**Uncrewed electric load carrier for infantry trials**

**Who and why**
- Our defence research group builds these for its own trials with foot patrols. Soldiers carry too much. We need a four-wheeled electric mule, with a motor in each wheel, that takes part of the load.
- Trial teams change sensors and electronics often.

**Use**
- Payload: 150 kg on a flat top no higher than 650 mm. Cases of 900 x 450 mm stand between the lashing points.
- 4 hours laden at walking pace (5 km/h) on tracks and grass.
- Top speed: 35 km/h on hard track.
- Laden, it climbs a 25 degree slope 50 m long, parks on it without power, and turns on the spot on concrete.
- Noise at walking pace: under 50 dB(A) at 10 m.
- Driven by radio and video. The camera sees over a load 250 mm high.
- Stops from a button on the vehicle and from the radio. A dead vehicle can be towed.

**Limits**
- At most 1,600 long, 1,150 wide and 1,100 mm high, to fit our van.
- Empty mass: at most 260 kg, for the tail lift.
- Ground clearance between the tyres: at least 180 mm.
- IP54, -10 to 40 °C, mud and rain.

**Must work with**
- Our chargers, for lithium packs of 104 V nominal, 30 A.

**Service**
- Battery and electronics reached from above in 15 minutes with hand tools.

**Volume and cost**
- 20 a year.
- €30,000 each in parts and labour, with as little dedicated tooling as possible.

---

**What the slope and the concrete ask**

I budget 200 kg empty, but my piece list adds up to about 228 kg before cables. I therefore size everything for 380 kg laden, or 3,728 N.

On 25 degrees the weight pulls back with 3,728 x sin 25 = 1,575 N. Soft ground adds about 340 N. On a tyre radius of 280 mm that is 536 N·m, or 134 N·m a wheel if all four share. They don't. With the laden centre of gravity near 500 mm and a 780 mm wheelbase, the downhill pair carries 80% of the weight, so each of those wheels may have to give 214 N·m.

Turning on the spot is similar. With a sideways friction of 0.8 and a track of 830 mm, each wheel needs 0.8 x 3,728 x 0.39 / (4 x 0.415) x 0.28 = 196 N·m.

A kerb is my structural case: three times the static wheel load, 2.8 kN, pushing inward at the ground.

**Steering and drive**

Steered wheels would avoid the scrubbing. But a 560 x 178 tyre that swings 25 degrees reaches about 110 mm further inward, so past the same hull the vehicle would be about 1,230 mm wide. The van allows 1,150. Skid steering needs no linkage and gives 1,008 mm.

At 35 km/h the wheel turns at 332 rpm. A 10:1 reducer would allow a 22 N·m motor, but it would spin at 3,320 rpm, and four gear trains have to be bought, sealed and kept quiet. I take a frameless ring motor that drives the wheel directly: 130 N·m rated at 50 A, 280 N·m peak, 390 rpm. That covers both cases and gives 41 km/h.

Heat limits it. At 214 N·m the copper loses 450 x (214/130)² = 1,220 W. Fifty metres at 5 km/h last 36 s, and the 2.2 kg of copper alone would warm by about 52 K. At steady rated torque I estimate a rise of 120 K, which class H insulation bears at 40 °C. A thermistor cuts back beyond that.

**Fitting a motor, a brake and a bearing into a wheel**

The motor's shell is 268 mm across. A 10 inch rim can't take it; a 12 inch rim can. I choose 22 x 7-12 tyres, and at 0.7 bar they are the only springs.

The rim's bore is 274 mm, which leaves 3 mm round the motor. Its well is then only 11 mm below the bead seat, while the flange stands 15.5 mm above it, so a tyre couldn't be levered onto a one-piece rim. The rim is split into two spun halves of 4 mm 6061, with an O-ring under a band between them. The tyre is widest at a radius of 208 mm, so at 2.5 bar seating pressure 0.25 x π x (208² - 141²) = 18 kN tries to part them, or 1.5 kN on each of twelve M6 screws. That sum leaves out the bending of the 4 mm halves, so a rim must first pass a water-pressure test above 2.5 bar, and tyres are seated in a cage. Spinning needs only a mandrel for each half; a cast wheel would need a pattern or die that twenty vehicles don't pay for.

The 169 mm spring-applied brake sits inside the stator. Each holds 240 N·m unpowered, against 176 N·m on a downhill wheel parked at 25 degrees. The motors do the service braking.

One sealed double-row car wheel bearing, 35 x 68 x 37, carries the wheel. It is cheap and needs no setting. The kerb puts 2.8 kN x 0.28 m = 784 N·m on the hub, which gives 186 MPa in its 35 mm seat (4,209 mm³). That calls for tempered 42CrMo4. The shoulder beside it is drawn sharp, which multiplies the stress, so a fillet and a fatigue sum must come before release. The same moment tilts the bearing, and the air gap is only 1 mm, so this needs a test.

Everything fixed ends in a 130 mm neck. A cassette seal runs on it, and its ribbed rubber lining keeps its grip on the aluminium in frost. Leads leave through a 24 mm hole, so nothing twists and no slip rings are needed.

**A hull that can be altered**

A folded tub would be lighter: two 3 mm side walls weigh 4.7 kg. Six slotted 40 x 80 rails, three stacked on each side, weigh about 21 kg (1,100 mm² x 1.2 m each). I accept that. The teams can clamp equipment anywhere in the slots without drilling a sealed wall, and the rails need sawing, drilling and a little milling, not a welding jig. End plates, backing plates and the hoop's long studs tie the stack together, with sealant in the joints.

Each wheel hangs on a milled carrier with six M8 bolts through the lower two rails. The kerb levers it about the hull's lower edge with 2.8 kN x 0.3 m = 840 N·m, which puts 3.0 kN on each top bolt. I tighten them to 10 kN. A hollow rail would cave in under that, so each bolt runs in an aluminium sleeve between the carrier and a 10 mm plate inside.

The deck is 5 mm 6061. With 1,500 N in the middle of its widest bay, 432 mm between crossmembers, a strip 530 wide sees 73 MPa. A 3 mm sheet would see 204 MPa, and the 3.7 mm countersinks would break through it. It lies on soft foam, which gives a little before a crossmember takes the load; 2 mm washers at the screws let them draw tight on metal.

Floor, end plates and nose are laser-cut and folded 5052. The camera's tilting parts and the two air snorkels are printed in PA12, since moulds don't pay at this volume.

**Energy, heat and stopping**

The charger settles the pack: two 52 V, 60 Ah modules in series, 6.2 kWh. There is no brake resistor, so charging ends at 4.05 V a cell and leaves about 0.7 kWh free for long descents. At 5 km/h with a rolling resistance of 0.1, driving takes 520 W, copper 70 W, the released brakes 160 W and the electronics about 50 W. With conversion losses that is 0.95 kW, or 3.8 kWh in four hours.

The modules sit low between the rails. Four inverters are bolted to the floor beside their wheels, on thermal pads. The traction fuses and contactors stand on an insulating panel under a clear guard. Power cables run down the middle, signals in ducts along both sides. The stop button and the radio stop open a two-channel relay; either channel disables the inverters, drops the brakes and opens a contactor.

**Putting it together and getting back in**

Sleeves and slot nuts go into the rails first, then the lower crossmembers, floor and power panel, the upper rails and the end plates. The motors are built up as units on the bench and bolted on from inside. Inverters, battery, harness and top crossmembers follow, then the rear deck with its snorkels, the hoop and the main deck. The wheels come last, on six M8 bolts each.

The main deck ends ahead of the hoop and carries no cable. Fourteen screws and eight lashing eyes free it.

**Check against the brief**

- Payload 150 kg: met; the deck sees 73 MPa, a crossmember 33 MPa, and they yield at 240 and 170, so they bear a threefold jolt. A tyre carries 95 of its 180 kg on the level, 138 on the slope.
- Top height: met, 547 mm. Cases: met, 544 mm between the eyes and over 1,080 mm of deck.
- Four hours: to be tested; 3.8 of about 5.5 kWh by estimate.
- 35 km/h: met by motor speed, 41 km/h, with 26 of 130 N·m a wheel. Without suspension this is for smooth track only; if your hard tracks are rougher, which I have yet to ask, the wheels need springs.
- Slope and turning: met on torque, 214 of 280 N·m. Heating is to be tested. Parking: met, 176 of 240 N·m.
- Noise: to be tested.
- View: met. The lens is at 904 mm, the load's top at 797. But a full-length load that high hides the ground to about 8 m ahead of the nose. A soldier lying there could be run over, so a second camera looks out through a window in the nose, with its own input on the computer. Its lens is at 489 mm and sees 30 degrees down, which shows the ground from about 0.8 m ahead of the nose. What lies flat nearer than that, or behind the vehicle, stays hidden, so someone has to look there before the vehicle moves off, and all the while it reverses. Whether your teams can always do so is an open question; if not, both ends need contact strips that stop it.
- Stops: provided, to be tested on every vehicle.
- Towing: missed. There are only the two eyes at the rear, and it is slow to prepare. Two plugs come out of each wheel carrier, and the screws behind them lift the brake. Then nothing holds the vehicle on a slope, so a rigid towbar must go on first; whether the eyes bear its side loads has to be worked out. The model that follows has no towbar, and this holds up its release, as do the rim's pressure test, the hub's fillet and fatigue sum, and the battery's missing heater.
- Size: met, 1,417 x 1,008 x 992 mm.
- Mass: to be weighed; about 228 kg plus cables by estimate, above my own budget.
- Clearance: met, 215 mm under the wheel carriers.
- IP54 and temperature: to be tested. Lithium cells mustn't be charged below 0 °C, yet motor braking charges them; the modules need a heater, which isn't in the model yet.
- Charger: to be tested with one of yours; 104 V nominal with a 30 A socket, but the charge has to end at 113.4 V. Your chargers may aim for 4.2 V a cell, so the controller opens the charge contactor at 113.4 V itself. Their plug must also bridge the socket's two pilot pins, or it needs an adapter.
- Access in 15 minutes: to be tested. 22 fasteners open the main deck, but the fuses and contactors lie under the rear deck, which has six more screws and leads to unplug. Lifting a battery module out also means removing a crossmember.
- Cost: not costed; parts and labour have to be added up against the €30,000. Sawn profiles, spun rims, car bearings and printed parts serve it.

The weak spot in service is the brake: changing its discs means stripping the motor.

design.py (build123d, millimetres) builds the pieces and their assembly, and ends with product, the parts list, where each made piece names the folder of its shop programs. Its other words: bodies: what moves as one, the first standing still; joins: how the copies of a body hold; joints: a tree, each at 0 in the pose drawn; holds_by: the pair that keeps a setting, or hand, or load; stops: copies that meet at the end of a range; rolls: how it runs on the floor; cables: drawn only; order: each copy with the way it comes from, and how far; show: about six seconds of the product at work; along: threaded on before the wire is fixed; carries: the load of its use; yearly: how many are made in a year; spec: the ratings, loads, sizes and flows of such a product; drives: what moves each axis; tools: tool points with their payload. Part 1 of 4:

FILE: design.py
"""Four-wheeled infantry mule with a direct-drive motor in each wheel. +X is forward, +Y left, the floor is z = 0."""

import functools
import math

from build123d import *


# ---------------------------------------------------------------- Axes
TYRE_D = 560
TYRE_W = 178
AXLE_Z = TYRE_D / 2
AXLE_X = 390
WHEEL_Y = 415
SIDES = (-1, 1)  # right, left

# ---------------------------------------------------------------- Screws and holes
PITCH = {3: 0.5, 4: 0.7, 5: 0.8, 6: 1, 8: 1.25, 12: 1.5}
CORE = {3: 2.5, 4: 3.3, 5: 4.2, 6: 5, 8: 6.8, 12: 10.5}
CLEAR = {3: 3.4, 4: 4.5, 5: 5.5, 6: 6.6, 8: 9}
SINK = {5: 11.2, 6: 13.44}  # ISO 10642 heads
CAP_HEAD = {4: (7, 4, 3), 5: (8.5, 5, 4), 6: (10, 6, 5), 8: (13, 8, 6)}  # across, high, key
BUTTON_HEAD = {3: (5.7, 1.65, 2), 4: (7.6, 2.2, 2.5), 5: (9.5, 2.75, 3), 6: (10.5, 3.3, 4), 8: (14, 4.4, 5)}

# ---------------------------------------------------------------- Profiles, slot 8
MODULE = 40
SLOT = 8.2
SLOT_LIP = 4.5
SLOT_DEEP = 12.2
SLOT_40 = [(SLOT / 2, 0), (SLOT / 2, SLOT_LIP), (10, SLOT_LIP), (10, 8.2), (6, SLOT_DEEP)]  # half width, depth
PROFILE_R = 2
CORNER_PORT = 15  # from the middle of a 40 x 40
CORNER_VOID = 7
RAIL_VOID = [(18.5, 8.5), (10.7, 8.5), (6, 13.2)]  # a quarter of it
HOOP = 30
HOOP_LIP = 2.1
SLOT_30 = [(SLOT / 2, 0), (SLOT / 2, HOOP_LIP), (8.3, HOOP_LIP), (8.3, 5.1), (4.4, 9)]
HOOP_PORT = 11.5
PORT_TAP = 26

# ---------------------------------------------------------------- Hull
HULL_FRONT = 620
HULL_REAR = -580
HULL_LOW = 300
RAIL_H = 2 * MODULE
HULL_TOP = HULL_LOW + 3 * RAIL_H
RAIL_Y = 285
INSIDE_Y = RAIL_Y - MODULE / 2
OUTSIDE_Y = RAIL_Y + MODULE / 2
RAIL_Z = [HULL_LOW + RAIL_H * (k + 0.5) for k in range(3)]
SLOT_Z = [HULL_LOW + MODULE * (k + 0.5) for k in range(6)]
EDGE_BREAK = 0.3  # on the cut edges of decks, floor, end plates, nose bar and rim lips
CHIN = (110, 30)  # the belly rises toward the nose: long, high
CHIN_R = 6
TOP_CROSS_X = (-472, 0, 290)  # the first lies under the seam of the deck
LOW_CROSS_X = (-205, 205)
TOP_CROSS_SCREW_Z = SLOT_Z[-1] - CORNER_PORT
LOW_CROSS_SCREW_Z = SLOT_Z[0] + CORNER_PORT
CROSS_TAP = 18
BOLT_SLEEVE = (12.7, 8.5, 12.8)  # half-inch tube that carries an M8 bolt's pull through a hollow rail: outside, bore, its hole
CROSS_SLEEVE = (8.9, 6.2, 9)  # the same for M6
CROSS_COLLAR = (12, 1.5)
FLOOR_T = 3
FLOOR_R = 5
FLOOR_SCREW_X = (-550, -380, -210, -40, 130, 300, 470)
DRAINS = [(x, -235) for x in (-290, 0, 290)]  # one in each bay of the floor
DRAIN = (16, 22, 6, 10)  # thread, head, below and above the floor's underside
END_T = 3
END_FLANGE = 18
END_TAB = (10, 32)  # on the flange, for a screw that holds the deck's end down on its gasket: from the flange's edge to the screw, wide
END_TAB_Y = (-100, 100)
BLIND_NUT_HOLE = 8.75  # for a blind self-clinching nut M6
BLIND_NUT = ((BLIND_NUT_HOLE, 1.4), (11.1, 4.9), (7.8, 12.7))  # shank, collar and closed barrel: across, from the sheet's face
BLIND_NUT_THREAD = 7.8
END_GAP = 0.2  # for sealant, between the flange and a rail
END_RELIEF = 3  # lies against the end of a rail
TOW_EYE = (13, 20, 6, 36, 20)  # DIN 580 M8: shank, collar, its height, ring, bore
GASKET_T = 3  # soft closed-cell foam, up to 25 kPa when squeezed by a quarter
GASKET_GAP = 2
DECK_WASHER_D = 22  # as thick as the gap, so that the screws draw tight on metal
DECK_T = 5
DECK_LOW = HULL_TOP + GASKET_GAP
DECK_TOP = DECK_LOW + DECK_T
DECK_SCREW_X = (-555, -210, -70, 70, 210, 590)
SEAM_GAP = 0.5  # between the deck and the rear deck
SEAM_STEP = (25, 150)  # the rear deck reaches over the crossmember's slot: long, half width
SEAM_SCREW_Y = (100, 200)  # of the rear deck, of the deck
EYE_OFFSET = 37
EYE_X = [a * AXLE_X + e * EYE_OFFSET for a in SIDES for e in SIDES]
EYE_TURNS = (130, 10, 160, 150, 40, 130, 160, 170)  # each stops where its thread draws tight
EYE_D = 26
EYE_WIRE = 5
EYE_RISE = 17
EYE_SHANK = 17

# ---------------------------------------------------------------- Nose
NOSE_BACK = HULL_FRONT + END_T
NOSE_BAR_Z = 510
NOSE_BAR_SCREW_Y = (-180, 0, 180)
NOSE_Y = 235
NOSE_T = 2
NOSE_LINE = [(NOSE_BACK + MODULE + 0.5, 511), (721, 511, NOSE_T), (747, 417, NOSE_T), (743, 369, NOSE_T), (NOSE_BACK + 1.5, 332)]
CLEAT = 20
CLEAT_L = 120
CLEAT_Z = 425
CLEAT_SIDE_HOLES = (-35, 35)
CLEAT_BACK_HOLES = (-48, 48)
CLEAT_Y = NOSE_Y - NOSE_T - CLEAT / 2
NOSE_BLOCK = (24, 28, 5)  # lowers the nose camera, so that its window stays clear of the bend
NOSE_CAMERA_AT = (702, NOSE_LINE[0][1] - NOSE_T - NOSE_BLOCK[2])  # x, z of its top
NOSE_WINDOW = 24
NOSE_COAX_AT = (0, 347)  # y, z on the front plate, below the control tray

# ---------------------------------------------------------------- Hoop, camera and snorkels
HOOP_X = -500
HOOP_UNDER = 962
HOOP_INSIDE_Y = RAIL_Y - HOOP / 2
POST_L = HOOP_UNDER - HULL_TOP
POST_STUD = (275, 18)  # from under the floor into the post: long, screwed in
WASHER_T = 1.6  # ISO 7089, M6 and M8
CORNER_WALL = 3.5
CORNER_LAND = 5
CORNER_POCKET = (21, 3.5)  # wide, corner
NOTCH_W = HOOP + 1
CABLE_DEEP = 2.5  # the cables in the hoop's slots
CLIP_Y = (150, 235)
CLIP_Z = (620, 770, 920)
REAR_CLIP_Z = (600, 730, 860)
COAX_AT = [(HOOP_X, 255), (HOOP_X - 52, 245)]  # camera, antenna
COAX = (8, 12, 12, 20)  # thread, head, above and below the deck's face
ANTENNA = (76, 16)  # stands behind the left post, level with the hoop's top
ANTENNA_SCREW_Y = 22
ANTENNA_LEAD = (30, 8)  # ahead of its middle, hole
SHELF = (46, 64, 3)  # from the antenna's middle to the post, leg, thick
SHELF_SCREW_Z = (-26, -52)
MOUNT_PLATE = (30, 60, 5)
MOUNT_SCREW_Y = 22
MOUNT_BLOCK = (26, 24, 7)
PIVOT_X = 10  # ahead of the hoop's middle
PIVOT_DROP = 24
LOBE_R = 8
TONGUE_T = 6
EAR_T = 4.5
NUT_BOSS = 4
LUG_W = 6
LUG_R = 12
BRIDGE = (14, 4)  # joins the ears above the tongue: half length, underside
TILT = 19
TILT_RANGE = 45
CRADLE = (24, 28, 3)
CRADLE_DROP = 14
CRADLE_SCREW_Y = 10
CAMERA = (28, 30, 30)
THUMB_L = 20
SNORKEL_X = -530
SNORKEL_Y = 185
SNORKEL_D = 66
SNORKEL_WALL = 3
SNORKEL_AXIS = 99
SNORKEL_KNEE = 30
SNORKEL_MOUTH = 74
SNORKEL_HOOD = 28  # degrees
COLLAR_D = 72
COLLAR_H = 25
COLLAR_BOSS = 9
COLLAR_GASKET = (1.5, 1.2)  # free, squeezed
COLLAR_LIP = (84, 3)
FILTER_T = 12
FILTER_BACK = -43  # from the collar's axis
FILTER_LIP = (54, 2, 6)  # bore, thick, drain notch
LOUVRES = (5, 12, 2, 14)  # count, pitch, thick, rise at 45 degrees
FAN = 60
FAN_T = 25
FAN_HOLES = 50
FAN_BORE = 57
FAN_HUB = 31

# ---------------------------------------------------------------- Wheel: z runs outward from the tyre's middle, y is up
RIM_T = 4  # bears the 2.5 bar that seat the beads; the tyres run at 0.7
RIM_SPLIT = 30
BEAD_R = 152  # 12 inch bead seat, 6 inches between the flanges
BEAD_HALF = 76
BEAD_GRIP = 0.8  # the wired bead is that much under its seat
BEAD_SLOPE = math.tan(math.radians(5))  # the seat's taper
HUMP = (18.5, 6)  # keeps the bead on its seat: its foot below the flange, long
HUMP_H = (2.7, 1.7)  # of the outer and the inner half, before rounding; a 12 inch rim to ISO 4000-2 has at most 304.8 over its hump
SHOULDER = (33, 92)  # where the well ends, below the flange; the inner slope is long, so that the bead passes over the valve's nut
WELL_R = 137
RIM_CORD = (272, 5)
BAND = (280.6, 11.4, 3)  # closes the groove between the rim halves and squeezes their O-ring by a fifth: bore, wide, thick
PILOT_D = 94
RIM_HOLE_D = PILOT_D + 0.5
RIM_SCREWS = (12, 210, 0)  # count, circle, first angle; two to each wheel bolt, so the wheel seats in all six places
WHEEL_BOLTS = (6, 110, 90)
CAP_SCREWS = (4, 69, 0)
PLATE_SCREWS = (2, 110, 0)
JACK_HOLES = (2, 110, 60)  # M6, to let the magnet rotor down and to draw it off
SHELL_SCREWS = (10, 260, 18)
RIM_FACE = RIM_SPLIT + RIM_T
RING_D = 225
RING_TOP = 46
RING_TAP = 9.5
RING_RECESS = (194, 7.5)
DISC_D = 155
DISC_TOP = 44
DISC_SEAT = (15, 3)
CAP_D = 90
CAP_LOW = 24
CAP_TOP = 30
CAP_BOSS = (18, 6)  # inside, for the jacking thread
VALVE_D = 8.3
VALVE_STEM = (6, 3, 60)  # across, its axis off the rim, long; lies close to the rim, so it passes the motor
TREAD_BLOCKS = 24
TREAD_DEEP = 4

PLATE_TOP = RIM_SPLIT - RIM_T
PLATE_LOW = 20
PLATE_POCKET = (12, 3.7)
PILOT_TOP = 37
SHELL_D = 268
SHELL_LOW = -46
SHELL_TAP = 11
SHELL_WAIST = (261, 15)  # across, from each end
FLANGE_T = 3
FLANGE_R = 124
SPIGOT_L = 7.9
SPIGOT_INSIDE_R = 121
GROOVE = (249, 2.7, 2.6)  # root, width, from the flange; for a 2 mm cord
ROTOR_D = 252
MAGNET_R = (119, 122)
MAGNETS = 40
STATOR_D = 236
STATOR_BORE = 184
STACK = (-38, 12)
TEETH = 36
TOOTH_W = 9
COIL_R = (97.5, 115.5)
COIL_W = (16.6, 19.8)
COIL_END = 6
WEB = (-44, -30)
LEAD_BLOCK_R = 80
DRUM_INSIDE_R = 87
NECK_D = 130
NECK_END = -90
NECK_PILOT_D = 72
PILOT_PLAY = 0.1
NECK_SCREWS = (100, (30, 60, 120, 150, 210, 270, 330))  # circle, angles
NECK_TAP = 21
BEARING = (35, 68, 37)
BEARING_TOP = -34
BEARING_LOW = BEARING_TOP - BEARING[2]
CLIP_GROOVE = (71, 2.65)  # DIN 472, 68 x 2.5
LEAD_R = 50
LEAD_HOLE = 24
CHANNEL = (30, 38, -41, 10.5)  # wide, inner end, floor, corner
BRAKE_D = 169
BRAKE_L = 35
BRAKE_DISCS = (22, 32)  # above its foot
BRAKE_LINING_R = 70
BRAKE_SCREWS = (6, 154, 0)
ARMATURE = (5, 11)  # thick, and at its two release threads
RELEASE_SCREWS = (2, 100, 0)  # level with the axle, where a key reaches them under the floor; drawn tight, they lift the brake for towing
RELEASE_PLAY = 1.5  # under their heads while the brake works
PLUG = (12, 12, 17, 3)  # DIN 908 M12 x 1.5, over each of them: thread, long, collar, its height
PLUG_RING = (12.2, 16, 1.5)  # DIN 7603
HUB_FLANGE_D = 126
HUB_FLANGE_LOW = 6
HUB_TAPS = [(8, WHEEL_BOLTS, PLATE_LOW, 11), (5, PLATE_SCREWS, PLATE_LOW, 9.5), (6, CAP_SCREWS, CAP_LOW, 11.5)]  # blind, to keep water out: thread, pattern, mouth, depth
HUB_SEAT_D = 45
HUB_THREAD = (30, 1.5)
HUB_RELIEF = (27.7, 3)
HUB_END = -83
HUB_BORE = (26, 44)  # with the cap's threads it takes the 89.9 mandrel on which the magnet rotor slides over the stator
HUB_PIN_HOLE = (6, 11)
KEY = (14, 9, 36, 5.5)  # DIN 6885: wide, high, long, depth in the shaft
KEY_Z = -14
HUB_WASHER = (30.2, 42, 2.5)  # DIN 988
TAB_WASHER = (38, 49, 1.25, 5, 12.5)  # DIN 5406 MB6: ring, over the teeth, thick, inner tab's width, its tip from the axis
TAB_SLOT = (6, 12.2, 12)  # wide, floor from the axis, long
HUB_NUT = (45, 7, 5, 2)  # DIN 981 KM6: across, high, slots' width and depth
SEAL = (130, 160, 14.5)
SEAL_LINING = (129.6, 130.8, 131.2)  # rubber in the bore of its sleeve: over the ribs, between them, against the steel
SEAL_STOP_D = 134  # the shoulder that its sleeve is pressed against
COVER_FACE = -51
COVER_RING = (210, -54)
COVER_BOSS = (170, -62.5)
HOLDER_D = 12
HOLDER_END = -91.5
HOLDER_POCKET = (6.05, 3)
CARRIER_BACK = OUTSIDE_Y - WHEEL_Y
CARRIER_W = 144
CARRIER_TOP = 135
CARRIER_BOSS = 4
CARRIER_BOLTS = [(s * 60, z - AXLE_Z) for z in SLOT_Z[:3] for s in SIDES]
CARRIER_DOWELS = [(s * 30, SLOT_Z[1] - AXLE_Z) for s in SIDES]
DOWEL_HOLE = 7.96  # for an 8 mm pin, pressed
CARRIER_SEAT = (15, 8.5)
POCKET = (56, -100, 12)  # across, floor, width of the lead's slot
ENCODER_D = 50
ENCODER_SCREWS = (3, 40, 30)
ENCODER_SPACER = 4
ENCODER_TAP = 5.5
PCB_T = 1.6
SLEEVE_D = 30
SLEEVE_SEAT = 7
SLEEVE_LEAD_IN = 1
SLEEVE_GROOVE = (27.8, 2.1, 2.5)  # root, width, from the rail; for a 1.5 mm cord
BACKING_T = 10
BACKING_FACE = INSIDE_Y - WHEEL_Y - BACKING_T
BACKING_Y = (HULL_LOW + 4 - AXLE_Z, HULL_TOP - 4 - AXLE_Z)
BACKING_SCREWS = [(s * 35, SLOT_Z[-1] - AXLE_Z) for s in SIDES]
BACKING_TOP_W = 96
BACKING_WINDOW = [(42, 80, 10), (42, 140, 40), (27, 222, 10)]  # one side of it

# ---------------------------------------------------------------- Electrics, all
MODULE_SIZE = (440, 170, 127)
MODULE_Y = 110
MODULE_END = (30, 117)
MODULE_BOLT_Y = 65
MODULE_POLE = (35, 97)  # off the middle, high
TRAY_T = 2
TRAY_SIZE = (460, 178, 30)
TRAY_Z = HULL_LOW + MODULE
INVERTER = (130, 170, 50)
INVERTER_Y = 100
INVERTER_SCREWS = [(a * 55, b * 75) for a in SIDES for b in SIDES]
PAD_T = 1
PHASE_PITCH = 25
SIGNAL_SOCKET = 50
DC_SOCKET = (15, -55)
SOCKET_L = 12
CONVERTER = (66, 160, 40)
CONVERTER_X = -280
CONVERTER_SCREW_Y = 68
POWER_X = -520
POWER_BASE = (106, 490, 12)
POWER_BOLTS = [(a * 44, b * 190) for a in SIDES for b in SIDES]
POWER_TOP = HULL_LOW + POWER_BASE[2]
TERMINAL_H = 56
FOOT = (80, 22, 5, 33)  # long, wide, thick, hole from the middle
FUSE_Y, PLUS_Y, FUSES_Y, RETURN_Y, MINUS_Y = 175, 87, -7, -110, -204
FUSE_POLE = 30
CONTACTOR_POLE = 13
BLOCK_POLE = 36
BLOCK_OUTLETS = [(x, y) for y in (-6, -32) for x in (-13, 13)]
LINK = (65, 20, 3, 45)
PRECHARGE = (24, 64, 30)
PRECHARGE_AT = (-39, 131)
PRECHARGE_SCREW_Y = 26
RING_TERMINAL = (15, 1, 13.7, 27.2, 6.7)  # ring, thick, start and end of the sleeve, sleeve
LUG_BARREL = (13, 12, 38)  # across, start, end
GUARD_T = 2
GUARD_H = 70
GUARD_SKIRT = 36
GUARD_NOTCH = 16
GUARD_THREADS = (10, 13)  # male, female
GUARD_POSTS = [(a * 42, b * 235) for a in SIDES for b in SIDES]
GUARD_WINDOWS = [(0, FUSES_Y - 19, 50, 50), (0, RETURN_Y + 19, 50, 50), (*PRECHARGE_AT, 20, 24)]
CONTROL_Z = 420
CONTROL_TRAY = (130, 440, 14)
CONTROL_T = 2
BUFFER = (20, 20)
BUFFERS = [(a * 40, b * 185) for a in SIDES for b in SIDES]
BOARD = (100, 160)
BOARD_Y = 132
BOARD_HOLES = [(a * 45, y) for a in SIDES for y in (-75, 0, 75)]
BOARD_POST = (4.2, 10)
BOARD_PLUGS = {"supply": (-33, -65), "stop loop A": (-33, -44), "stop loop B": (-14, -71), "brake 1": (-33, -14), "brake 2": (-33, 14), "brake 3": (-33, 37), "brake 4": (-33, 60),
               "computer": (36, -62), "battery": (36, -47), "monitor": (36, -32), "inverter 1": (36, -14), "inverter 2": (36, 14), "inverter 3": (36, 37), "inverter 4": (36, 60),
               "contactors": (0, 71), "charge": (22, 71), "fans": (4, -71)}
SUPPLY_PEG = (5.3, -5.6, 1.8)  # the Mega-Fit header's polarising peg: off the plug's middle, hole
UNITS = {"Safety relay": ((100, 40, 55, 5), 20), "Computer": ((100, 90, 45, 5), -58), "Radio": ((90, 50, 26, 4), -142), "Navigation unit": ((60, 34, 20, 4), -195)}  # size and sockets, y
REAR_UNITS = {"Charge contactor": ((90, 44, 45, 5), 228), "Insulation monitor": ((70, 44, 22, 3), -205)}  # upright on the rear plate
REAR_UNIT_Z = 455
UNIT_SCREW_X = 22
DUCT = (560, 40, 44)
DUCT_Z = SLOT_Z[3]
DUCT_SCREW_X = (-200, 200)
LANE_Y = 4.5  # the front inverters' cables run between the battery modules, two over two
LANE_Z = (423, 432)
SUPPORT = (30, 12, 18, 7)  # wide, thick, window, mouth
SUPPORT_X = LOW_CROSS_X[1] - MODULE / 2
STOP_AT = (-125, 470)  # y, z on the rear plate
KEY_SWITCH_AT = (STOP_AT[0], 412)
PANEL_HOLE = 22.3
PANEL_NOTCH = (3.2, 13)  # keeps the key switch from turning
DISCONNECT_AT = (0, 445)
DISCONNECT = (70, 50, 84, 64)  # body, screw pitches
CHARGE_AT = (115, 460)
CHARGE_D = 32
EARTH_AT = (120, 402)
FLOOR_EARTH_AT = (-300, 185)
BOND_BOLTS = [(LOW_CROSS_X[0], y) for y in (MODULE_Y + MODULE_BOLT_Y, MODULE_Y - MODULE_BOLT_Y, MODULE_BOLT_Y - MODULE_Y)]  # those battery bolts that carry an earth wire

UP = (Align.CENTER, Align.CENTER, Align.MIN)
DOWN = (Align.CENTER, Align.CENTER, Align.MAX)


# ================================================================ Sketches and features that several pieces share
def around(count, circle, first):
    return [(circle / 2 * math.cos(a), circle / 2 * math.sin(a)) for a in (math.radians(first + 360 * k / count) for k in range(count))]


def level(points, z):
    return [(x, y, z) for x, y in points]


def at(point, z=(0, 0, 1), x=None):
    """A place with its z axis, and its x axis if that matters."""
    return Location(Plane(point, x or ((0, 1, 0) if z[0] and not z[1] and not z[2] else (1, 0, 0)), z))


def outline(points, plane=Plane.XY):
    """A face through (u, v) or (u, v, corner radius)."""
    with BuildSketch(plane) as sketch:
        with BuildLine():
            Polyline(*[p[:2] for p in points], close=True)
        make_face()
        for u, v, radius in (p for p in points if len(p) > 2):
            fillet(sketch.vertices().sort_by_distance((u, v, 0))[0], radius)
    return sketch.sketch


def faces_of(line, thickness):
    """Both faces of a sheet that lies to the right of a line through (u, v) or (u, v, inside radius)."""
    ways = [(Vector(b[:2]) - Vector(a[:2])).normalized() for a, b in zip(line, line[1:])]
    near, far = [], []
    for p, a, b in zip(line, ways[:1] + ways, ways + ways[-1:]):
        shift = Vector(a.Y + b.Y, -a.X - b.X) * (thickness / (1 + a.dot(b)))
        left = a.cross(b).Z > 0
        near.append((*p[:2], *(r + thickness * (not left) for r in p[2:])))
        far.append((p[0] + shift.X, p[1] + shift.Y, *(r + thickness * left for r in p[2:])))
    return near, far


def folded(line, thickness, plane):
    near, far = faces_of(line, thickness)
    return outline(near + far[::-1], plane)


def chamfered(points):
    """A turned section through (r, z) or (r, z, chamfer)."""
    section = []
    for before, p, after in zip(points[-1:] + points, points, points[1:] + points[:1]):
        ends = [Vector(p[:2]) + (Vector(q[:2]) - Vector(p[:2])).normalized() * p[2] for q in (before, after)] if len(p) > 2 else [Vector(p)]
        section += [(round(v.X, 3), round(v.Y, 3)) for v in ends]
    return section


def drilled(d, depth):
    Cylinder(d / 2, depth, align=DOWN, mode=Mode.SUBTRACT)


def tapped(d, depth):
    """A blind thread with the run-out of its core hole."""
    drilled(d, depth)
    drilled(CORE[d], depth + 1.5 * PITCH[d])


def countersunk(d, depth):
    drilled(CLEAR[d], depth)
    Cone(d / 2, SINK[d] / 2, (SINK[d] - d) / 2, align=DOWN, mode=Mode.SUBTRACT)


def groove(root, outside, low, width):
    return outline([(root / 2, low), (outside / 2, low), (outside / 2, low + width), (root / 2, low + width)], Plane.XZ)


def slot_face(slot):
    return outline([(w, -d) for w, d in slot] + [(-w, -d) for w, d in slot[::-1]])


@functools.cache
def square_section(size):
    """40 x 40 or 30 x 30 slotted profile, with screw ports in the middle and the corners."""
    slot, port, port_d = (SLOT_40, CORNER_PORT, CORE[6]) if size == MODULE else (SLOT_30, HOOP_PORT, CORE[4])
    with BuildSketch() as section:
        RectangleRounded(size, size, PROFILE_R)
        with Locations(*[Rot(0, 0, 90 * k) * Pos(0, size / 2) for k in range(4)]):
            add(slot_face(slot), mode=Mode.SUBTRACT)
        Circle(CORE[8] / 2, mode=Mode.SUBTRACT)
        with GridLocations(2 * port, 2 * port, 2, 2):
            Circle(port_d / 2, mode=Mode.SUBTRACT)
    return section.sketch


@functools.cache
def rail_section():
    """40 x 80 slotted profile."""
    half = MODULE / 2
    void = RAIL_VOID + [(-u, v) for u, v in RAIL_VOID[::-1]]
    with BuildSketch() as section:
        RectangleRounded(MODULE, RAIL_H, PROFILE_R)
        with Locations(*[Pos(0, s * half) * Rot(0, 0, 90 * (1 - s) + turn) * Pos(0, half) for s in SIDES for turn in (-90, 0, 90)]):
            add(slot_face(SLOT_40), mode=Mode.SUBTRACT)
        add(outline(void + [(-u, -v) for u, v in void]), mode=Mode.SUBTRACT)
        with GridLocations(0, MODULE, 1, 2):
            Circle(CORE[8] / 2, mode=Mode.SUBTRACT)
        with GridLocations(2 * CORNER_PORT, MODULE + 2 * CORNER_PORT, 2, 2):
            RectangleRounded(CORNER_VOID, CORNER_VOID, 1, mode=Mode.SUBTRACT)
    return section.sketch


# ================================================================ Hull. Rails lie along X about their own middle; the floor lies where it belongs
def carrier_holes(row):
    """x and height in that rail of the bolts that hold the wheel carriers."""
    return [(a * AXLE_X + x, y + AXLE_Z - RAIL_Z[row]) for a in SIDES for x, y in CARRIER_BOLTS if abs(y + AXLE_Z - RAIL_Z[row]) < MODULE]


RAIL_HOLES = [  # lower, middle, top: diameter, places
    [(BOLT_SLEEVE[2], carrier_holes(0)), (CROSS_SLEEVE[2], [(x + s * CORNER_PORT, LOW_CROSS_SCREW_Z - RAIL_Z[0]) for x in LOW_CROSS_X for s in SIDES]),
     (SLEEVE_D + 0.5, [(a * AXLE_X, AXLE_Z + LEAD_R - RAIL_Z[0]) for a in SIDES])],
    [(BOLT_SLEEVE[2], carrier_holes(1))],
    [(CROSS_SLEEVE[2], [(x + s * CORNER_PORT, TOP_CROSS_SCREW_Z - RAIL_Z[2]) for x in TOP_CROSS_X for s in SIDES])]]
RAIL_PORTS = [[(x, s * MODULE / 2) for x in (HULL_REAR, HULL_FRONT) for s in SIDES if (row, x, s) != (0, HULL_FRONT, -1)] for row in range(3)]
CHIN_CUT = [(HULL_FRONT - CHIN[0] - 10, -MODULE), (HULL_FRONT - CHIN[0], -MODULE, CHIN_R), (HULL_FRONT + CHIN[0] / 10, 1.1 * CHIN[1] - MODULE)]


def rail(row):
    with BuildPart() as bar:
        extrude(Plane.YZ.offset(HULL_REAR) * rail_section(), amount=HULL_FRONT - HULL_REAR, dir=(1, 0, 0))
        for d, places in RAIL_HOLES[row]:
            with Locations(*[at((x, MODULE / 2, z), (0, 1, 0)) for x, z in places]):
                drilled(d, MODULE)
        with Locations((HOOP_X, 0, RAIL_H / 2)):  # the hoop post's bolt
            drilled(BOLT_SLEEVE[2], RAIL_H)
        with Locations(*[at((x, 0, z), (math.copysign(1, x), 0, 0)) for x, z in RAIL_PORTS[row]]):
            drilled(8, PORT_TAP)
    return bar.part


def make_lower_rail():
    with BuildPart() as bar:
        add(rail(0))
        extrude(outline([*CHIN_CUT, (CHIN_CUT[-1][0], -MODULE - 5), (CHIN_CUT[0][0], -MODULE - 5)], Plane.XZ), amount=MODULE, both=True, mode=Mode.SUBTRACT)
    return bar.part


def make_middle_rail():
    return rail(1)


def make_top_rail():
    return rail(2)


def sleeve_section(sleeve, length, collar=None):
    """Flush with both faces of its rail; z = 0 is the one that it goes in from."""
    outside, bore = sleeve[0] / 2, sleeve[1] / 2
    head = [(outside, 0), (collar[0] / 2, 0), (collar[0] / 2, collar[1], 0.3), (bore, collar[1])] if collar else [(outside, 0, 0.3), (bore, 0)]
    return chamfered([(bore, -length), (outside, -length, 0.3), *head])


CARRIER_SLEEVE = sleeve_section(BOLT_SLEEVE, MODULE)
POST_SLEEVE = sleeve_section(BOLT_SLEEVE, RAIL_H)
COLLAR_SLEEVE = sleeve_section(CROSS_SLEEVE, MODULE, CROSS_COLLAR)


def turned(section):
    with BuildPart() as piece:
        revolve(outline(section, Plane.XZ), Axis.Z)
    return piece.part


def make_carrier_sleeve():
    return turned(CARRIER_SLEEVE)


def make_post_sleeve():
    return turned(POST_SLEEVE)


def make_cross_sleeve():
    return turned(COLLAR_SLEEVE)


def make_crossmember():
    with BuildPart() as bar:
        extrude(square_section(MODULE), amount=INSIDE_Y, both=True)
        with Locations(*[at((s * CORNER_PORT, CORNER_PORT, e * INSIDE_Y), (0, 0, e)) for s in SIDES for e in SIDES]):
            drilled(6, CROSS_TAP)
    return bar.part


def make_nose_bar():
    with BuildPart() as bar:
        extrude(square_section(MODULE), amount=INSIDE_Y, both=True)
    return bar.part


FLOOR_LINE = [(HULL_REAR - END_T, HULL_LOW), (HULL_FRONT - CHIN[0], HULL_LOW, FLOOR_R), (HULL_FRONT, HULL_LOW + CHIN[1])]
FLOOR_RAIL_HOLES = [(x, s * RAIL_Y) for s in SIDES for x in FLOOR_SCREW_X]
FLOOR_INVERTER_HOLES = [(a * AXLE_X + x, s * INVERTER_Y + y) for a in SIDES for s in SIDES for x, y in INVERTER_SCREWS]
FLOOR_CONVERTER_HOLES = [(CONVERTER_X, s * CONVERTER_SCREW_Y) for s in SIDES]
FLOOR_POWER_HOLES = [(POWER_X + x, y) for x, y in POWER_BOLTS]
POSTS = [(HOOP_X, s * RAIL_Y) for s in SIDES]
FLOOR_HOLES = [(CLEAR[6], FLOOR_RAIL_HOLES + FLOOR_INVERTER_HOLES + FLOOR_CONVERTER_HOLES + FLOOR_POWER_HOLES), (CLEAR[8], [*POSTS, FLOOR_EARTH_AT]), (DRAIN[0] + 0.3, DRAINS)]


def make_floor():
    with BuildPart() as floor:
        extrude(folded(FLOOR_LINE, FLOOR_T, Plane.XZ), amount=OUTSIDE_Y, both=True)
        for d, places in FLOOR_HOLES:
            with Locations(*level(places, HULL_LOW)):
                drilled(d, FLOOR_T)
    return floor.part


# End plates lie flat: x across the hull, y the height above the ground, the flange stands up along z
END_FLANGE_X = INSIDE_Y - END_GAP
END_RELIEF_LOW = HULL_TOP - 2 * END_T - 2
FRONT_LOW = HULL_LOW + CHIN[1] + 0.2
FRONT_HOLES = [(CLEAR[8], [(s * RAIL_Y, z) for s in SIDES for z in SLOT_Z[1:]]), (CLEAR[6], [(y, NOSE_BAR_Z) for y in NOSE_BAR_SCREW_Y] + [(y, CONTROL_Z + x) for x, y in BUFFERS]),
               (CLEAR[5], [(s * CLEAT_Y, CLEAT_Z + z) for s in SIDES for z in CLEAT_BACK_HOLES]), (COAX[0] + 0.4, [NOSE_COAX_AT])]
DISCONNECT_HOLES = [(DISCONNECT_AT[0] + a * DISCONNECT[2] / 2, DISCONNECT_AT[1] + b * DISCONNECT[3] / 2) for a in SIDES for b in SIDES]
REAR_UNIT_HOLES = [(y, REAR_UNIT_Z + s * UNIT_SCREW_X) for _, y in REAR_UNITS.values() for s in SIDES]
REAR_HOLES = [(CLEAR[8], [(s * RAIL_Y, z) for s in SIDES for z in SLOT_Z]), (PANEL_HOLE, [STOP_AT]), (CHARGE_D + 0.5, [CHARGE_AT]), (CLEAR[4], REAR_UNIT_HOLES),
              (CLEAR[5], DISCONNECT_HOLES), (CLEAR[8], [EARTH_AT])]


def end_plate_line(low):
    return [(low, 0), (HULL_TOP, 0, END_T), (HULL_TOP, END_FLANGE)]


def end_plate_ears(low):
    """The flat part. The flange runs from rail to rail, so the reliefs at its ends are blind: the rails stand behind them, and the sealant fills them."""
    ear = END_FLANGE_X + END_RELIEF
    half = [(OUTSIDE_Y, low, 2), (OUTSIDE_Y, HULL_TOP, 2), (ear, HULL_TOP), (ear, END_RELIEF_LOW, 1.2), (END_FLANGE_X, END_RELIEF_LOW, 1.2), (END_FLANGE_X, HULL_TOP - 2 * END_T)]
    return half + [(-p[0], *p[1:]) for p in half[::-1]]


def end_tabs(hole):
    """The tabs of a flange whose edge lies on the x axis."""
    reach, wide = END_TAB
    half = [(wide, -END_T), (wide, 0), (wide / 2, 0, END_T), (wide / 2, reach)]
    root = outline(half + [(-p[0], *p[1:]) for p in half[::-1]])
    with BuildSketch() as sketch:
        with Locations(*[(y, 0) for y in END_TAB_Y]):
            add(root)
            with Locations((0, reach)):
                Circle(wide / 2)
                Circle(hole / 2, mode=Mode.SUBTRACT)
    return sketch.sketch


def end_plate(low, holes):
    with BuildPart() as plate:
        extrude(outline(end_plate_ears(low)), amount=END_T)
        extrude(folded(end_plate_line(low)[::-1], END_T, Plane.YZ), amount=END_FLANGE_X, both=True)
        extrude(at((0, HULL_TOP, END_FLANGE), (0, -1, 0)) * end_tabs(BLIND_NUT_HOLE), amount=END_T)
        for d, places in holes:
            with Locations(*level(places, END_T)):
                drilled(d, END_T)
    return plate.part


def make_front_plate():
    return end_plate(FRONT_LOW, FRONT_HOLES)


def rear_windows():
    with BuildSketch() as sketch:
        with Locations(DISCONNECT_AT):
            RectangleRounded(DISCONNECT[0] + 1, DISCONNECT[1] + 1, 4)
        with Locations(KEY_SWITCH_AT):
            Circle(PANEL_HOLE / 2)
            Rectangle(*PANEL_NOTCH, align=(Align.CENTER, Align.MIN))
    return sketch.sketch


def make_rear_plate():
    with BuildPart() as plate:
        add(end_plate(HULL_LOW, REAR_HOLES))
        extrude(rear_windows(), amount=END_T, mode=Mode.SUBTRACT)
    return plate.part


SEAM_X = HOOP_X + NOTCH_W / 2
RAIL_SCREW_HOLES = [(x, s * RAIL_Y) for s in SIDES for x in DECK_SCREW_X]
SEAM_SCREW_HOLES = [(TOP_CROSS_X[0], s * y) for y in SEAM_SCREW_Y for s in SIDES]
DECK_SCREW_HOLES = RAIL_SCREW_HOLES + SEAM_SCREW_HOLES
REAR_DECK_SCREWS = [(x, y) for x, y in DECK_SCREW_HOLES if x < SEAM_X or abs(y) < SEAM_STEP[1]]
MAIN_DECK_SCREWS = [p for p in DECK_SCREW_HOLES if p not in REAR_DECK_SCREWS]
FLANGE_EDGES = (HULL_REAR - END_T + END_FLANGE, HULL_FRONT + END_T - END_FLANGE)
REAR_TAB_HOLES, FRONT_TAB_HOLES = ([(x - s * END_TAB[0], y) for y in END_TAB_Y] for s, x in zip(SIDES, FLANGE_EDGES))
TAB_HOLES = REAR_TAB_HOLES + FRONT_TAB_HOLES
EYE_HOLES = [(x, s * RAIL_Y) for s in SIDES for x in EYE_X]
FAN_SCREW_HOLES = [(SNORKEL_X + a * FAN_HOLES / 2, s * SNORKEL_Y + b * FAN_HOLES / 2) for s in SIDES for a in SIDES for b in SIDES]


def lid_sketch(hole):
    """The outline of both decks together and of their gasket, notched round the hoop's posts."""
    with BuildSketch() as sketch:
        with Locations(((HULL_FRONT + HULL_REAR) / 2, 0)):
            RectangleRounded(HULL_FRONT - HULL_REAR + 2 * END_T, 2 * OUTSIDE_Y, 2)
        with Locations(*[(HOOP_X, s * (RAIL_Y + NOTCH_W / 2)) for s in SIDES]):
            Rectangle(NOTCH_W, 2 * NOTCH_W, mode=Mode.SUBTRACT)
        with Locations(*DECK_SCREW_HOLES, *EYE_HOLES, *TAB_HOLES):
            Circle(hole / 2, mode=Mode.SUBTRACT)
    return sketch.sketch


def behind_seam(gap):
    x, step_y = SEAM_X - gap, SEAM_STEP[1] - gap
    half = [(HULL_REAR - MODULE, OUTSIDE_Y + MODULE), (x, OUTSIDE_Y + MODULE), (x, step_y, 4 + gap), (x + SEAM_STEP[0], step_y, 4 - gap)]
    return outline(half + [(p[0], -p[1], *p[2:]) for p in half[::-1]])


def make_deck():
    """Ends ahead of the hoop and carries no cable, so it lifts straight off."""
    with BuildPart() as deck:
        with BuildSketch():
            add(lid_sketch(CLEAR[6]))
            add(behind_seam(0), mode=Mode.SUBTRACT)
        extrude(amount=DECK_T)
        with Locations(*level(MAIN_DECK_SCREWS + FRONT_TAB_HOLES, DECK_T)):
            countersunk(6, DECK_T)
    return deck.part


def make_rear_deck():
    """Stays on the hull, with the snorkels, the fans and the coax sockets."""
    with BuildPart() as deck:
        with BuildSketch():
            add(lid_sketch(CLEAR[6]))
            add(behind_seam(SEAM_GAP), mode=Mode.INTERSECT)
            with Locations(*[(SNORKEL_X, s * SNORKEL_Y) for s in SIDES]):
                Circle(FAN_BORE / 2, mode=Mode.SUBTRACT)
            with Locations(*FAN_SCREW_HOLES):
                Circle(2.5, mode=Mode.SUBTRACT)
            with Locations(*COAX_AT):
                Circle(COAX[0] / 2 + 0.2, mode=Mode.SUBTRACT)
        extrude(amount=DECK_T)
        with Locations(*level(REAR_DECK_SCREWS + REAR_TAB_HOLES, DECK_T)):
            countersunk(6, DECK_T)
    return deck.part


def gasket_sketch():
    starts = [FLANGE_EDGES[0], *(x + MODULE / 2 for x in TOP_CROSS_X)]
    ends = [*(x - MODULE / 2 for x in TOP_CROSS_X), FLANGE_EDGES[1]]
    hole = DECK_WASHER_D + 0.5
    with BuildSketch() as sketch:
        add(lid_sketch(hole))
        for a, b in zip(starts, ends):
            with Locations(((a + b) / 2, 0)):
                RectangleRounded(b - a, 2 * INSIDE_Y, 5, mode=Mode.SUBTRACT)
        for s, x in zip(SIDES, FLANGE_EDGES):
            add(Pos(x, 0) * Rot(0, 0, s * 90) * end_tabs(hole))
    return sketch.sketch


def make_deck_gasket():
    with BuildPart() as gasket:
        extrude(gasket_sketch(), amount=GASKET_T)
    return gasket.part


# ================================================================ Nose
def make_nose_skin():
    """The camera hangs under its top and looks out through the window in its front."""
    (top_x, top_z), (low_x, low_z) = (p[:2] for p in NOSE_LINE[1:3])
    lens_z = NOSE_CAMERA_AT[1] - CAMERA[2] / 2
    face_x = top_x + (low_x - top_x) * (top_z - lens_z) / (top_z - low_z)
    way = Vector(top_z - low_z, 0, low_x - top_x).normalized()
    with BuildPart() as skin:
        extrude(folded(NOSE_LINE, NOSE_T, Plane.XZ), amount=NOSE_Y - NOSE_T, both=True)
        with Locations(*[(NOSE_CAMERA_AT[0], s * CRADLE_SCREW_Y, top_z) for s in SIDES]):
            drilled(CLEAR[3], NOSE_T)
        with Locations(at((face_x, 0, lens_z), tuple(way), (0, 1, 0)) * Pos(0, 0, 1)):
            drilled(NOSE_WINDOW, NOSE_T + 2)
    return skin.part


def cheek_sketch():
    """x forward, y the height above the ground."""
    under_bar = NOSE_BAR_Z - MODULE / 2 - 0.5
    with BuildSketch() as sketch:
        add(outline([*faces_of(NOSE_LINE, NOSE_T)[0], (NOSE_BACK + 0.5, NOSE_LINE[-1][1]), (NOSE_BACK + 0.5, under_bar), (NOSE_LINE[0][0], under_bar, 1)]))
        with Locations(*[(NOSE_BACK + CLEAT / 2, CLEAT_Z + z) for z in CLEAT_SIDE_HOLES]):
            Circle(CLEAR[5] / 2, mode=Mode.SUBTRACT)
    return sketch.sketch


def make_nose_cheek():
    with BuildPart() as cheek:
        extrude(cheek_sketch(), amount=NOSE_T)
    return cheek.part


def make_nose_cleat():
    with BuildPart() as cleat:
        Box(CLEAT, CLEAT, CLEAT_L)
        with Locations(*[at((0, CLEAT / 2, z), (0, 1, 0)) for z in CLEAT_SIDE_HOLES], *[at((CLEAT / 2, 0, z), (1, 0, 0)) for z in CLEAT_BACK_HOLES]):
            drilled(5, CLEAT)
    return cleat.part


def make_nose_camera_block():
    with BuildPart() as block:
        Box(*NOSE_BLOCK, align=DOWN)
        with GridLocations(0, 2 * CRADLE_SCREW_Y, 1, 2):
            drilled(CLEAR[3], NOSE_BLOCK[2])
    return block.part


# ================================================================ Hoop, camera mount, snorkel
def hoop_profile(length):
    with BuildPart() as bar:
        extrude(square_section(HOOP), amount=length)
        with Locations(at((0, 0, 0), (0, 0, -1)), at((0, 0, length))):
            drilled(8, PORT_TAP)
    return bar.part


def make_hoop_post():
    return hoop_profile(POST_L)


def make_hoop_bar():
    return hoop_profile(2 * HOOP_INSIDE_Y)


CORNER_OUTLINE = [(0, 0), (HOOP, 0), (HOOP, CORNER_LAND), (CORNER_LAND, HOOP), (0, HOOP)]


def make_hoop_corner():
    """z = 0 lies on the post, y = 0 against the bar."""
    with BuildPart() as corner:
        extrude(outline(CORNER_OUTLINE, Plane.YZ), amount=HOOP / 2, both=True)
        with BuildSketch(Plane.XY.offset(CORNER_WALL)):
            with Locations((0, CORNER_WALL + HOOP)):
                RectangleRounded(CORNER_POCKET[0], 2 * HOOP, CORNER_POCKET[1])
        extrude(amount=HOOP, mode=Mode.SUBTRACT)
        with Locations(at((0, HOOP / 2, CORNER_WALL)), at((0, CORNER_WALL, HOOP / 2), (0, 1, 0))):
            drilled(CLEAR[8], CORNER_WALL)
    return corner.part


SHELF_LINE = [(0, 0), (SHELF[0], 0, SHELF[2]), (SHELF[0], -SHELF[1])]
ANTENNA_SCREWS = [(0, s * ANTENNA_SCREW_Y) for s in SIDES]
SHELF_HOLES = [(CLEAR[4], ANTENNA_SCREWS), (ANTENNA_LEAD[1], [(ANTENNA_LEAD[0], 0)])]


def make_antenna_shelf():
    """The antenna stands on z = 0; the leg lies against the post."""
    with BuildPart() as shelf:
        extrude(folded(SHELF_LINE, SHELF[2], Plane.XZ), amount=HOOP / 2, both=True)
        Cylinder(ANTENNA[0] / 2, SHELF[2], align=DOWN)
        for d, places in SHELF_HOLES:
            with Locations(*places):
                drilled(d, SHELF[2])
        with Locations(*[at((SHELF[0], 0, z), (1, 0, 0)) for z in SHELF_SCREW_Z]):
            drilled(CLEAR[5], SHELF[2])
    return shelf.part


def make_camera_mount():
    """The pivot is the y axis; the plate lies against the hoop's bar."""
    plate_low = PIVOT_DROP - MOUNT_PLATE[2]
    block_low = plate_low - MOUNT_BLOCK[2]
    width = TONGUE_T / 2 + EAR_T
    tilt = math.radians(TILT_RANGE)
    apex = -LUG_W / 2 / math.sin(tilt)
    with BuildSketch(Plane.XZ) as room:  # the tongue's lobe, and its lug from stop to stop
        add(outline([(0, apex), *[(s * 3 * LUG_R * math.sin(tilt), apex + 3 * LUG_R * math.cos(tilt)) for s in SIDES]]))
        Circle(LUG_R + 1, mode=Mode.INTERSECT)
        Circle(LOBE_R + 0.5)
    with BuildPart() as mount:
        with BuildSketch(Plane.XY.offset(plate_low)):
            with Locations((-PIVOT_X, 0)):
                RectangleRounded(*MOUNT_PLATE[:2], 4)
        extrude(amount=MOUNT_PLATE[2])
        with BuildSketch(Plane.XY.offset(block_low)):
            with Locations((-PIVOT_X + 2, 0)):
                RectangleRounded(*MOUNT_BLOCK[:2], 3)
        extrude(amount=MOUNT_BLOCK[2])
        with BuildSketch(Plane.XZ):
            Circle(LOBE_R)
            add(outline([(-LOBE_R, 0), (LOBE_R, 0), BRIDGE, (BRIDGE[0], block_low + 2), (5, plate_low), (-BRIDGE[0], plate_low), (-BRIDGE[0], BRIDGE[1])]))
        extrude(amount=width, both=True)
        extrude(room.sketch, amount=TONGUE_T / 2, both=True, mode=Mode.SUBTRACT)
        with Locations((0, 0, BRIDGE[1])):
            Box(4 * LOBE_R, TONGUE_T, 2 * LOBE_R, align=DOWN, mode=Mode.SUBTRACT)
        with Locations(at((0, width, 0), (0, 1, 0))):
            Cylinder(LOBE_R - 1, NUT_BOSS, align=UP)
        with BuildSketch(Plane.XZ.offset(-width)):
            RegularPolygon(4.1, 6, major_radius=False)  # holds the M5 nut
        extrude(amount=-NUT_BOSS, mode=Mode.SUBTRACT)
        with Locations(at((0, width, 0), (0, 1, 0))):
            drilled(5.3, 2 * width)
        with Locations(*[(-PIVOT_X, s * MOUNT_SCREW_Y, PIVOT_DROP) for s in SIDES]):
            drilled(CLEAR[5], MOUNT_PLATE[2])
    return mount.part


def make_camera_cradle():
    with BuildPart() as cradle:
        with BuildSketch(Plane.XY.offset(-CRADLE_DROP)):
            RectangleRounded(*CRADLE[:2], 3)
            with GridLocations(0, 2 * CRADLE_SCREW_Y, 1, 2):
                Circle(CLEAR[3] / 2, mode=Mode.SUBTRACT)
        extrude(amount=CRADLE[2])
        with BuildSketch(Plane.XZ):
            Circle(LOBE_R)
            Rectangle(2 * LOBE_R, CRADLE_DROP - 1, align=(Align.CENTER, Align.MAX))
            Rectangle(LUG_W, LUG_R, align=(Align.CENTER, Align.MIN))
            Circle(2.65, mode=Mode.SUBTRACT)
        extrude(amount=TONGUE_T / 2, both=True)
    return cradle.part


def make_snorkel():
    """The filter is pinched out through the mouth. The louvres behind it rise inward, so water runs back and out at the notch in the lip."""
    hood = math.radians(SNORKEL_HOOD)
    count, pitch, thick, rise = LOUVRES
    bore = SNORKEL_D - 2 * SNORKEL_WALL
    mouth = Plane((FILTER_BACK - FILTER_T, 0, SNORKEL_AXIS), (0, 1, 0), (-1, 0, 0))
    with BuildPart() as louvres:
        with BuildSketch(Plane.XZ):
            with Locations(*[(FILTER_BACK, SNORKEL_AXIS - bore / 2 - thick + k * pitch) for k in range(count)]):
                add(outline([(0, 0), (rise, rise), (rise, rise + 1.4 * thick), (0, 1.4 * thick)]))
        extrude(amount=bore / 2 + 1, both=True)
        with BuildSketch(mouth):
            Circle(bore / 2 + 1)
        extrude(amount=-SNORKEL_D, mode=Mode.INTERSECT)
    with BuildPart() as snorkel:
        with BuildLine() as middle:
            Polyline((0, 0, 0), (0, 0, SNORKEL_AXIS - SNORKEL_KNEE), (-SNORKEL_KNEE, 0, SNORKEL_AXIS), (-SNORKEL_MOUTH - SNORKEL_D, 0, SNORKEL_AXIS))
        with BuildSketch():
            Circle(SNORKEL_D / 2)
        sweep(path=middle.line, transition=Transition.RIGHT)
        split(bisect_by=Plane((-SNORKEL_MOUTH, 0, SNORKEL_AXIS), z_dir=(math.cos(hood), 0, math.sin(hood))))
        Cylinder(COLLAR_D / 2, COLLAR_H, align=UP)
        with GridLocations(FAN_HOLES, FAN_HOLES, 2, 2):
            Cylinder(COLLAR_BOSS / 2, COLLAR_H, align=UP)
        with Locations((0, 0, COLLAR_H)):
            Cylinder(COLLAR_LIP[0] / 2, COLLAR_LIP[1], align=UP)
        with BuildSketch():
            Circle(bore / 2)
        sweep(path=middle.line, transition=Transition.RIGHT, mode=Mode.SUBTRACT)
        add(louvres.part)
        with BuildSketch(mouth):
            Circle(bore / 2 + 1)
            Circle(FILTER_LIP[0] / 2, mode=Mode.SUBTRACT)
            Rectangle(FILTER_LIP[2], bore, align=(Align.CENTER, Align.MIN), mode=Mode.SUBTRACT)
        extrude(amount=FILTER_LIP[1])
        with GridLocations(FAN_HOLES, FAN_HOLES, 2, 2):
            Cylinder(1.55, 18, align=UP, mode=Mode.SUBTRACT)
    return snorkel.part


def make_snorkel_gasket():
    with BuildPart() as gasket:
        with BuildSketch():
            Circle(COLLAR_D / 2)
            Circle(FAN_BORE / 2, mode=Mode.SUBTRACT)
            with GridLocations(FAN_HOLES, FAN_HOLES, 2, 2):
                Circle(COLLAR_BOSS / 2)
                Circle(2, mode=Mode.SUBTRACT)
        extrude(amount=COLLAR_GASKET[0])
    return gasket.part


# ================================================================ Wheel
def rim_line(depth, shoulder, high):
    """The visible face of a rim half, from its middle over well, hump and seat to its lip."""
    seat = lambda below: BEAD_R - RIM_T - (below - RIM_T) * BEAD_SLOPE
    foot, long = HUMP
    return [(RIM_HOLE_D / 2, 0), (WELL_R, 0, 5), (WELL_R, depth - shoulder, RIM_T), (seat(foot) + high, depth - foot - long, RIM_T), (seat(foot), depth - foot, RIM_T), (seat(0), depth, RIM_T),
            (BEAD_R + 9, depth + 0.5, RIM_T), (BEAD_R + 12.7, depth + 4.2)]


OUTER_RIM = rim_line(BEAD_HALF - RIM_SPLIT, SHOULDER[0], HUMP_H[0])

INNER_RIM = rim_line(BEAD_HALF + RIM_SPLIT, SHOULDER[1], HUMP_H[1])
VALVE_WAY = Vector(0, INNER_RIM[2][1] - INNER_RIM[3][1], INNER_RIM[3][0] - INNER_RIM[2][0]).normalized()  # out of the inner half's shoulder
VALVE_AT = (Vector(0, *INNER_RIM[2][:2]) + Vector(0, *INNER_RIM[3][:2])) / 2
VALVE_PLACE = at(VALVE_AT, tuple(VALVE_WAY), (1, 0, 0))


def rim_half(line):
    with BuildPart() as half:
        revolve(folded(line, RIM_T, Plane.XZ), Axis.Z)
        rings = half.edges().filter_by(GeomType.CIRCLE).filter_by(lambda edge: edge.is_closed)
        chamfer([rings.sort_by(Axis.Z)[-1], rings.sort_by(SortBy.RADIUS)[-1]], EDGE_BREAK)  # the lip's two edges
        with Locations(*around(*RIM_SCREWS)):
            drilled(CLEAR[6], RIM_T)
        with Locations(*around(*WHEEL_BOLTS)):
            drilled(CLEAR[8], RIM_T)
    return half.part


def make_outer_rim():
    return rim_half(OUTER_RIM)


def make_inner_rim():
    with BuildPart() as half:
        add(rim_half(INNER_RIM))
        with Locations(VALVE_PLACE * Pos(0, 0, 1)):
            drilled(VALVE_D, RIM_T + 2)
    return half.part


SEAL_BAND = chamfered([(BAND[0] / 2 + r, s * BAND[1] / 2, 0.4) for r, s in ((0, -1), (BAND[2], -1), (BAND[2], 1), (0, 1))])


def make_seal_band():
    """Lies captive between the bends of the two rim halves."""
    return turned(SEAL_BAND)


FACE_RING = chamfered([(DISC_D / 2 + 0.2, RIM_FACE + RING_RECESS[1]), (RING_RECESS[0] / 2, RIM_FACE + RING_RECESS[1]), (RING_RECESS[0] / 2, RIM_FACE, 0.5), (RING_D / 2, RIM_FACE, 0.5),
                       (RING_D / 2, RING_TOP, 2.5), (DISC_D / 2 + 0.2, RING_TOP, 1)])


def make_face_ring():
    with BuildPart() as ring:
        revolve(outline(FACE_RING, Plane.XZ), Axis.Z)
        with Locations(*[at(p, (0, 0, -1)) for p in level(around(*RIM_SCREWS), RIM_FACE)]):
            tapped(6, RING_TAP)
    return ring.part


CENTRE_DISC = chamfered([(PILOT_D / 2 + 0.1, RIM_FACE, 0.5), (DISC_D / 2, RIM_FACE, 0.5), (DISC_D / 2, DISC_TOP, 1), (CAP_D / 2, DISC_TOP, 0.5), (CAP_D / 2, PILOT_TOP + 0.5), (PILOT_D / 2 + 0.1, PILOT_TOP + 0.5)])


def make_centre_disc():
    with BuildPart() as disc:
        revolve(outline(CENTRE_DISC, Plane.XZ), Axis.Z)
        with Locations(*level(around(*WHEEL_BOLTS), DISC_TOP)):
            drilled(CLEAR[8], DISC_TOP - RIM_FACE)
            drilled(*DISC_SEAT)
    return disc.part


HUB_CAP = chamfered([(0, CAP_LOW - CAP_BOSS[1]), (CAP_BOSS[0] / 2, CAP_LOW - CAP_BOSS[1], 0.5), (CAP_BOSS[0] / 2, CAP_LOW), (CAP_D / 2 - 0.15, CAP_LOW, 0.5), (CAP_D / 2 - 0.15, CAP_TOP, 0.5), (0, CAP_TOP)])


def make_hub_cap():
    with BuildPart() as cap:
        revolve(outline(HUB_CAP, Plane.XZ), Axis.Z)
        with Locations(*level(around(*CAP_SCREWS), CAP_TOP)):
            countersunk(6, CAP_TOP - CAP_LOW)
        with Locations((0, 0, CAP_TOP)):  # jacking thread, shut by a screw
            drilled(5, CAP_TOP - CAP_LOW + CAP_BOSS[1])
            Cone(2.5, SINK[5] / 2, SINK[5] / 2 - 2.5, align=DOWN, mode=Mode.SUBTRACT)
    return cap.part


SPIGOT_R = ROTOR_D / 2 - 0.03
ROTOR_PLATE = chamfered([(CAP_D / 2, PLATE_LOW, 1), (SPIGOT_INSIDE_R, PLATE_LOW), (SPIGOT_INSIDE_R, PLATE_LOW - SPIGOT_L, 0.5), (SPIGOT_R, PLATE_LOW - SPIGOT_L, 1), (SPIGOT_R, PLATE_LOW),
                         (SHELL_D / 2, PLATE_LOW), (SHELL_D / 2, PLATE_LOW + FLANGE_T, 0.4), (FLANGE_R, PLATE_LOW + FLANGE_T), (FLANGE_R, PLATE_TOP, 0.5), (PILOT_D / 2, PLATE_TOP),
                         (PILOT_D / 2, PILOT_TOP, 0.5), (CAP_D / 2, PILOT_TOP, 0.5)])
PLATE_GROOVE_Z = PLATE_LOW - GROOVE[2] - GROOVE[1]


def make_rotor_plate():
    with BuildPart() as plate:
        revolve(outline(ROTOR_PLATE, Plane.XZ), Axis.Z)
        revolve(groove(GROOVE[0], ROTOR_D, PLATE_GROOVE_Z, GROOVE[1]), Axis.Z, mode=Mode.SUBTRACT)
        with Locations(*level(around(*WHEEL_BOLTS), PLATE_TOP)):
            drilled(CLEAR[8], PLATE_TOP - PLATE_LOW)
        with Locations(*level(around(*PLATE_SCREWS), PLATE_TOP)):
            countersunk(5, PLATE_TOP - PLATE_LOW)
        with Locations(*level(around(*JACK_HOLES), PLATE_TOP)):
            drilled(6, PLATE_TOP - PLATE_LOW)
        with Locations(*level(around(*RIM_SCREWS), PLATE_TOP)):  # room for the rim screws' heads
            drilled(*PLATE_POCKET)
        with Locations(*level(around(*SHELL_SCREWS), PLATE_LOW + FLANGE_T)):
            drilled(CLEAR[4], FLANGE_T)
    return plate.part


ROTOR_SHELL = chamfered([(ROTOR_D / 2, SHELL_LOW, 0.8), (SHELL_D / 2, SHELL_LOW, 0.4), (SHELL_D / 2, PLATE_LOW, 0.4), (ROTOR_D / 2, PLATE_LOW, 0.8)])

WAIST_LOW, WAIST_L = SHELL_LOW + SHELL_WAIST[1], PLATE_LOW - SHELL_LOW - 2 * SHELL_WAIST[1]


def make_rotor_shell():
    with BuildPart() as shell:
        revolve(outline(ROTOR_SHELL, Plane.XZ), Axis.Z)
        revolve(groove(SHELL_WAIST[0], SHELL_D, WAIST_LOW, WAIST_L), Axis.Z, mode=Mode.SUBTRACT)
        with Locations(*[at(p, (0, 0, way)) for z, way in ((PLATE_LOW, 1), (SHELL_LOW, -1)) for p in level(around(*SHELL_SCREWS), z)]):
            tapped(4, SHELL_TAP)
    return shell.part


ROTOR_COVER = chamfered([(NECK_D / 2 + 1, COVER_BOSS[1], 0.5), (COVER_BOSS[0] / 2, COVER_BOSS[1], 0.5), (COVER_BOSS[0] / 2, COVER_RING[1]), (COVER_RING[0] / 2, COVER_RING[1], 1), (COVER_RING[0] / 2, COVER_FACE),
                         (FLANGE_R, COVER_FACE, 0.5), (FLANGE_R, SHELL_LOW - FLANGE_T), (SHELL_D / 2, SHELL_LOW - FLANGE_T, 0.4), (SHELL_D / 2, SHELL_LOW), (SPIGOT_R, SHELL_LOW), (SPIGOT_R, SHELL_LOW + SPIGOT_L, 1),
                         (SPIGOT_INSIDE_R, SHELL_LOW + SPIGOT_L, 0.5), (SPIGOT_INSIDE_R, SHELL_LOW), (SEAL[1] / 2, SHELL_LOW, 1), (SEAL[1] / 2, SHELL_LOW - SEAL[2]), (NECK_D / 2 + 1, SHELL_LOW - SEAL[2])])
COVER_GROOVE_Z = SHELL_LOW + GROOVE[2]


def make_rotor_cover():
    with BuildPart() as cover:
        revolve(outline(ROTOR_COVER, Plane.XZ), Axis.Z)
        revolve(groove(GROOVE[0], ROTOR_D, COVER_GROOVE_Z, GROOVE[1]), Axis.Z, mode=Mode.SUBTRACT)
        with Locations(*level(around(*SHELL_SCREWS), SHELL_LOW)):
            drilled(CLEAR[4], FLANGE_T)
    return cover.part


HUB_THREAD_TOP = BEARING_LOW + 1
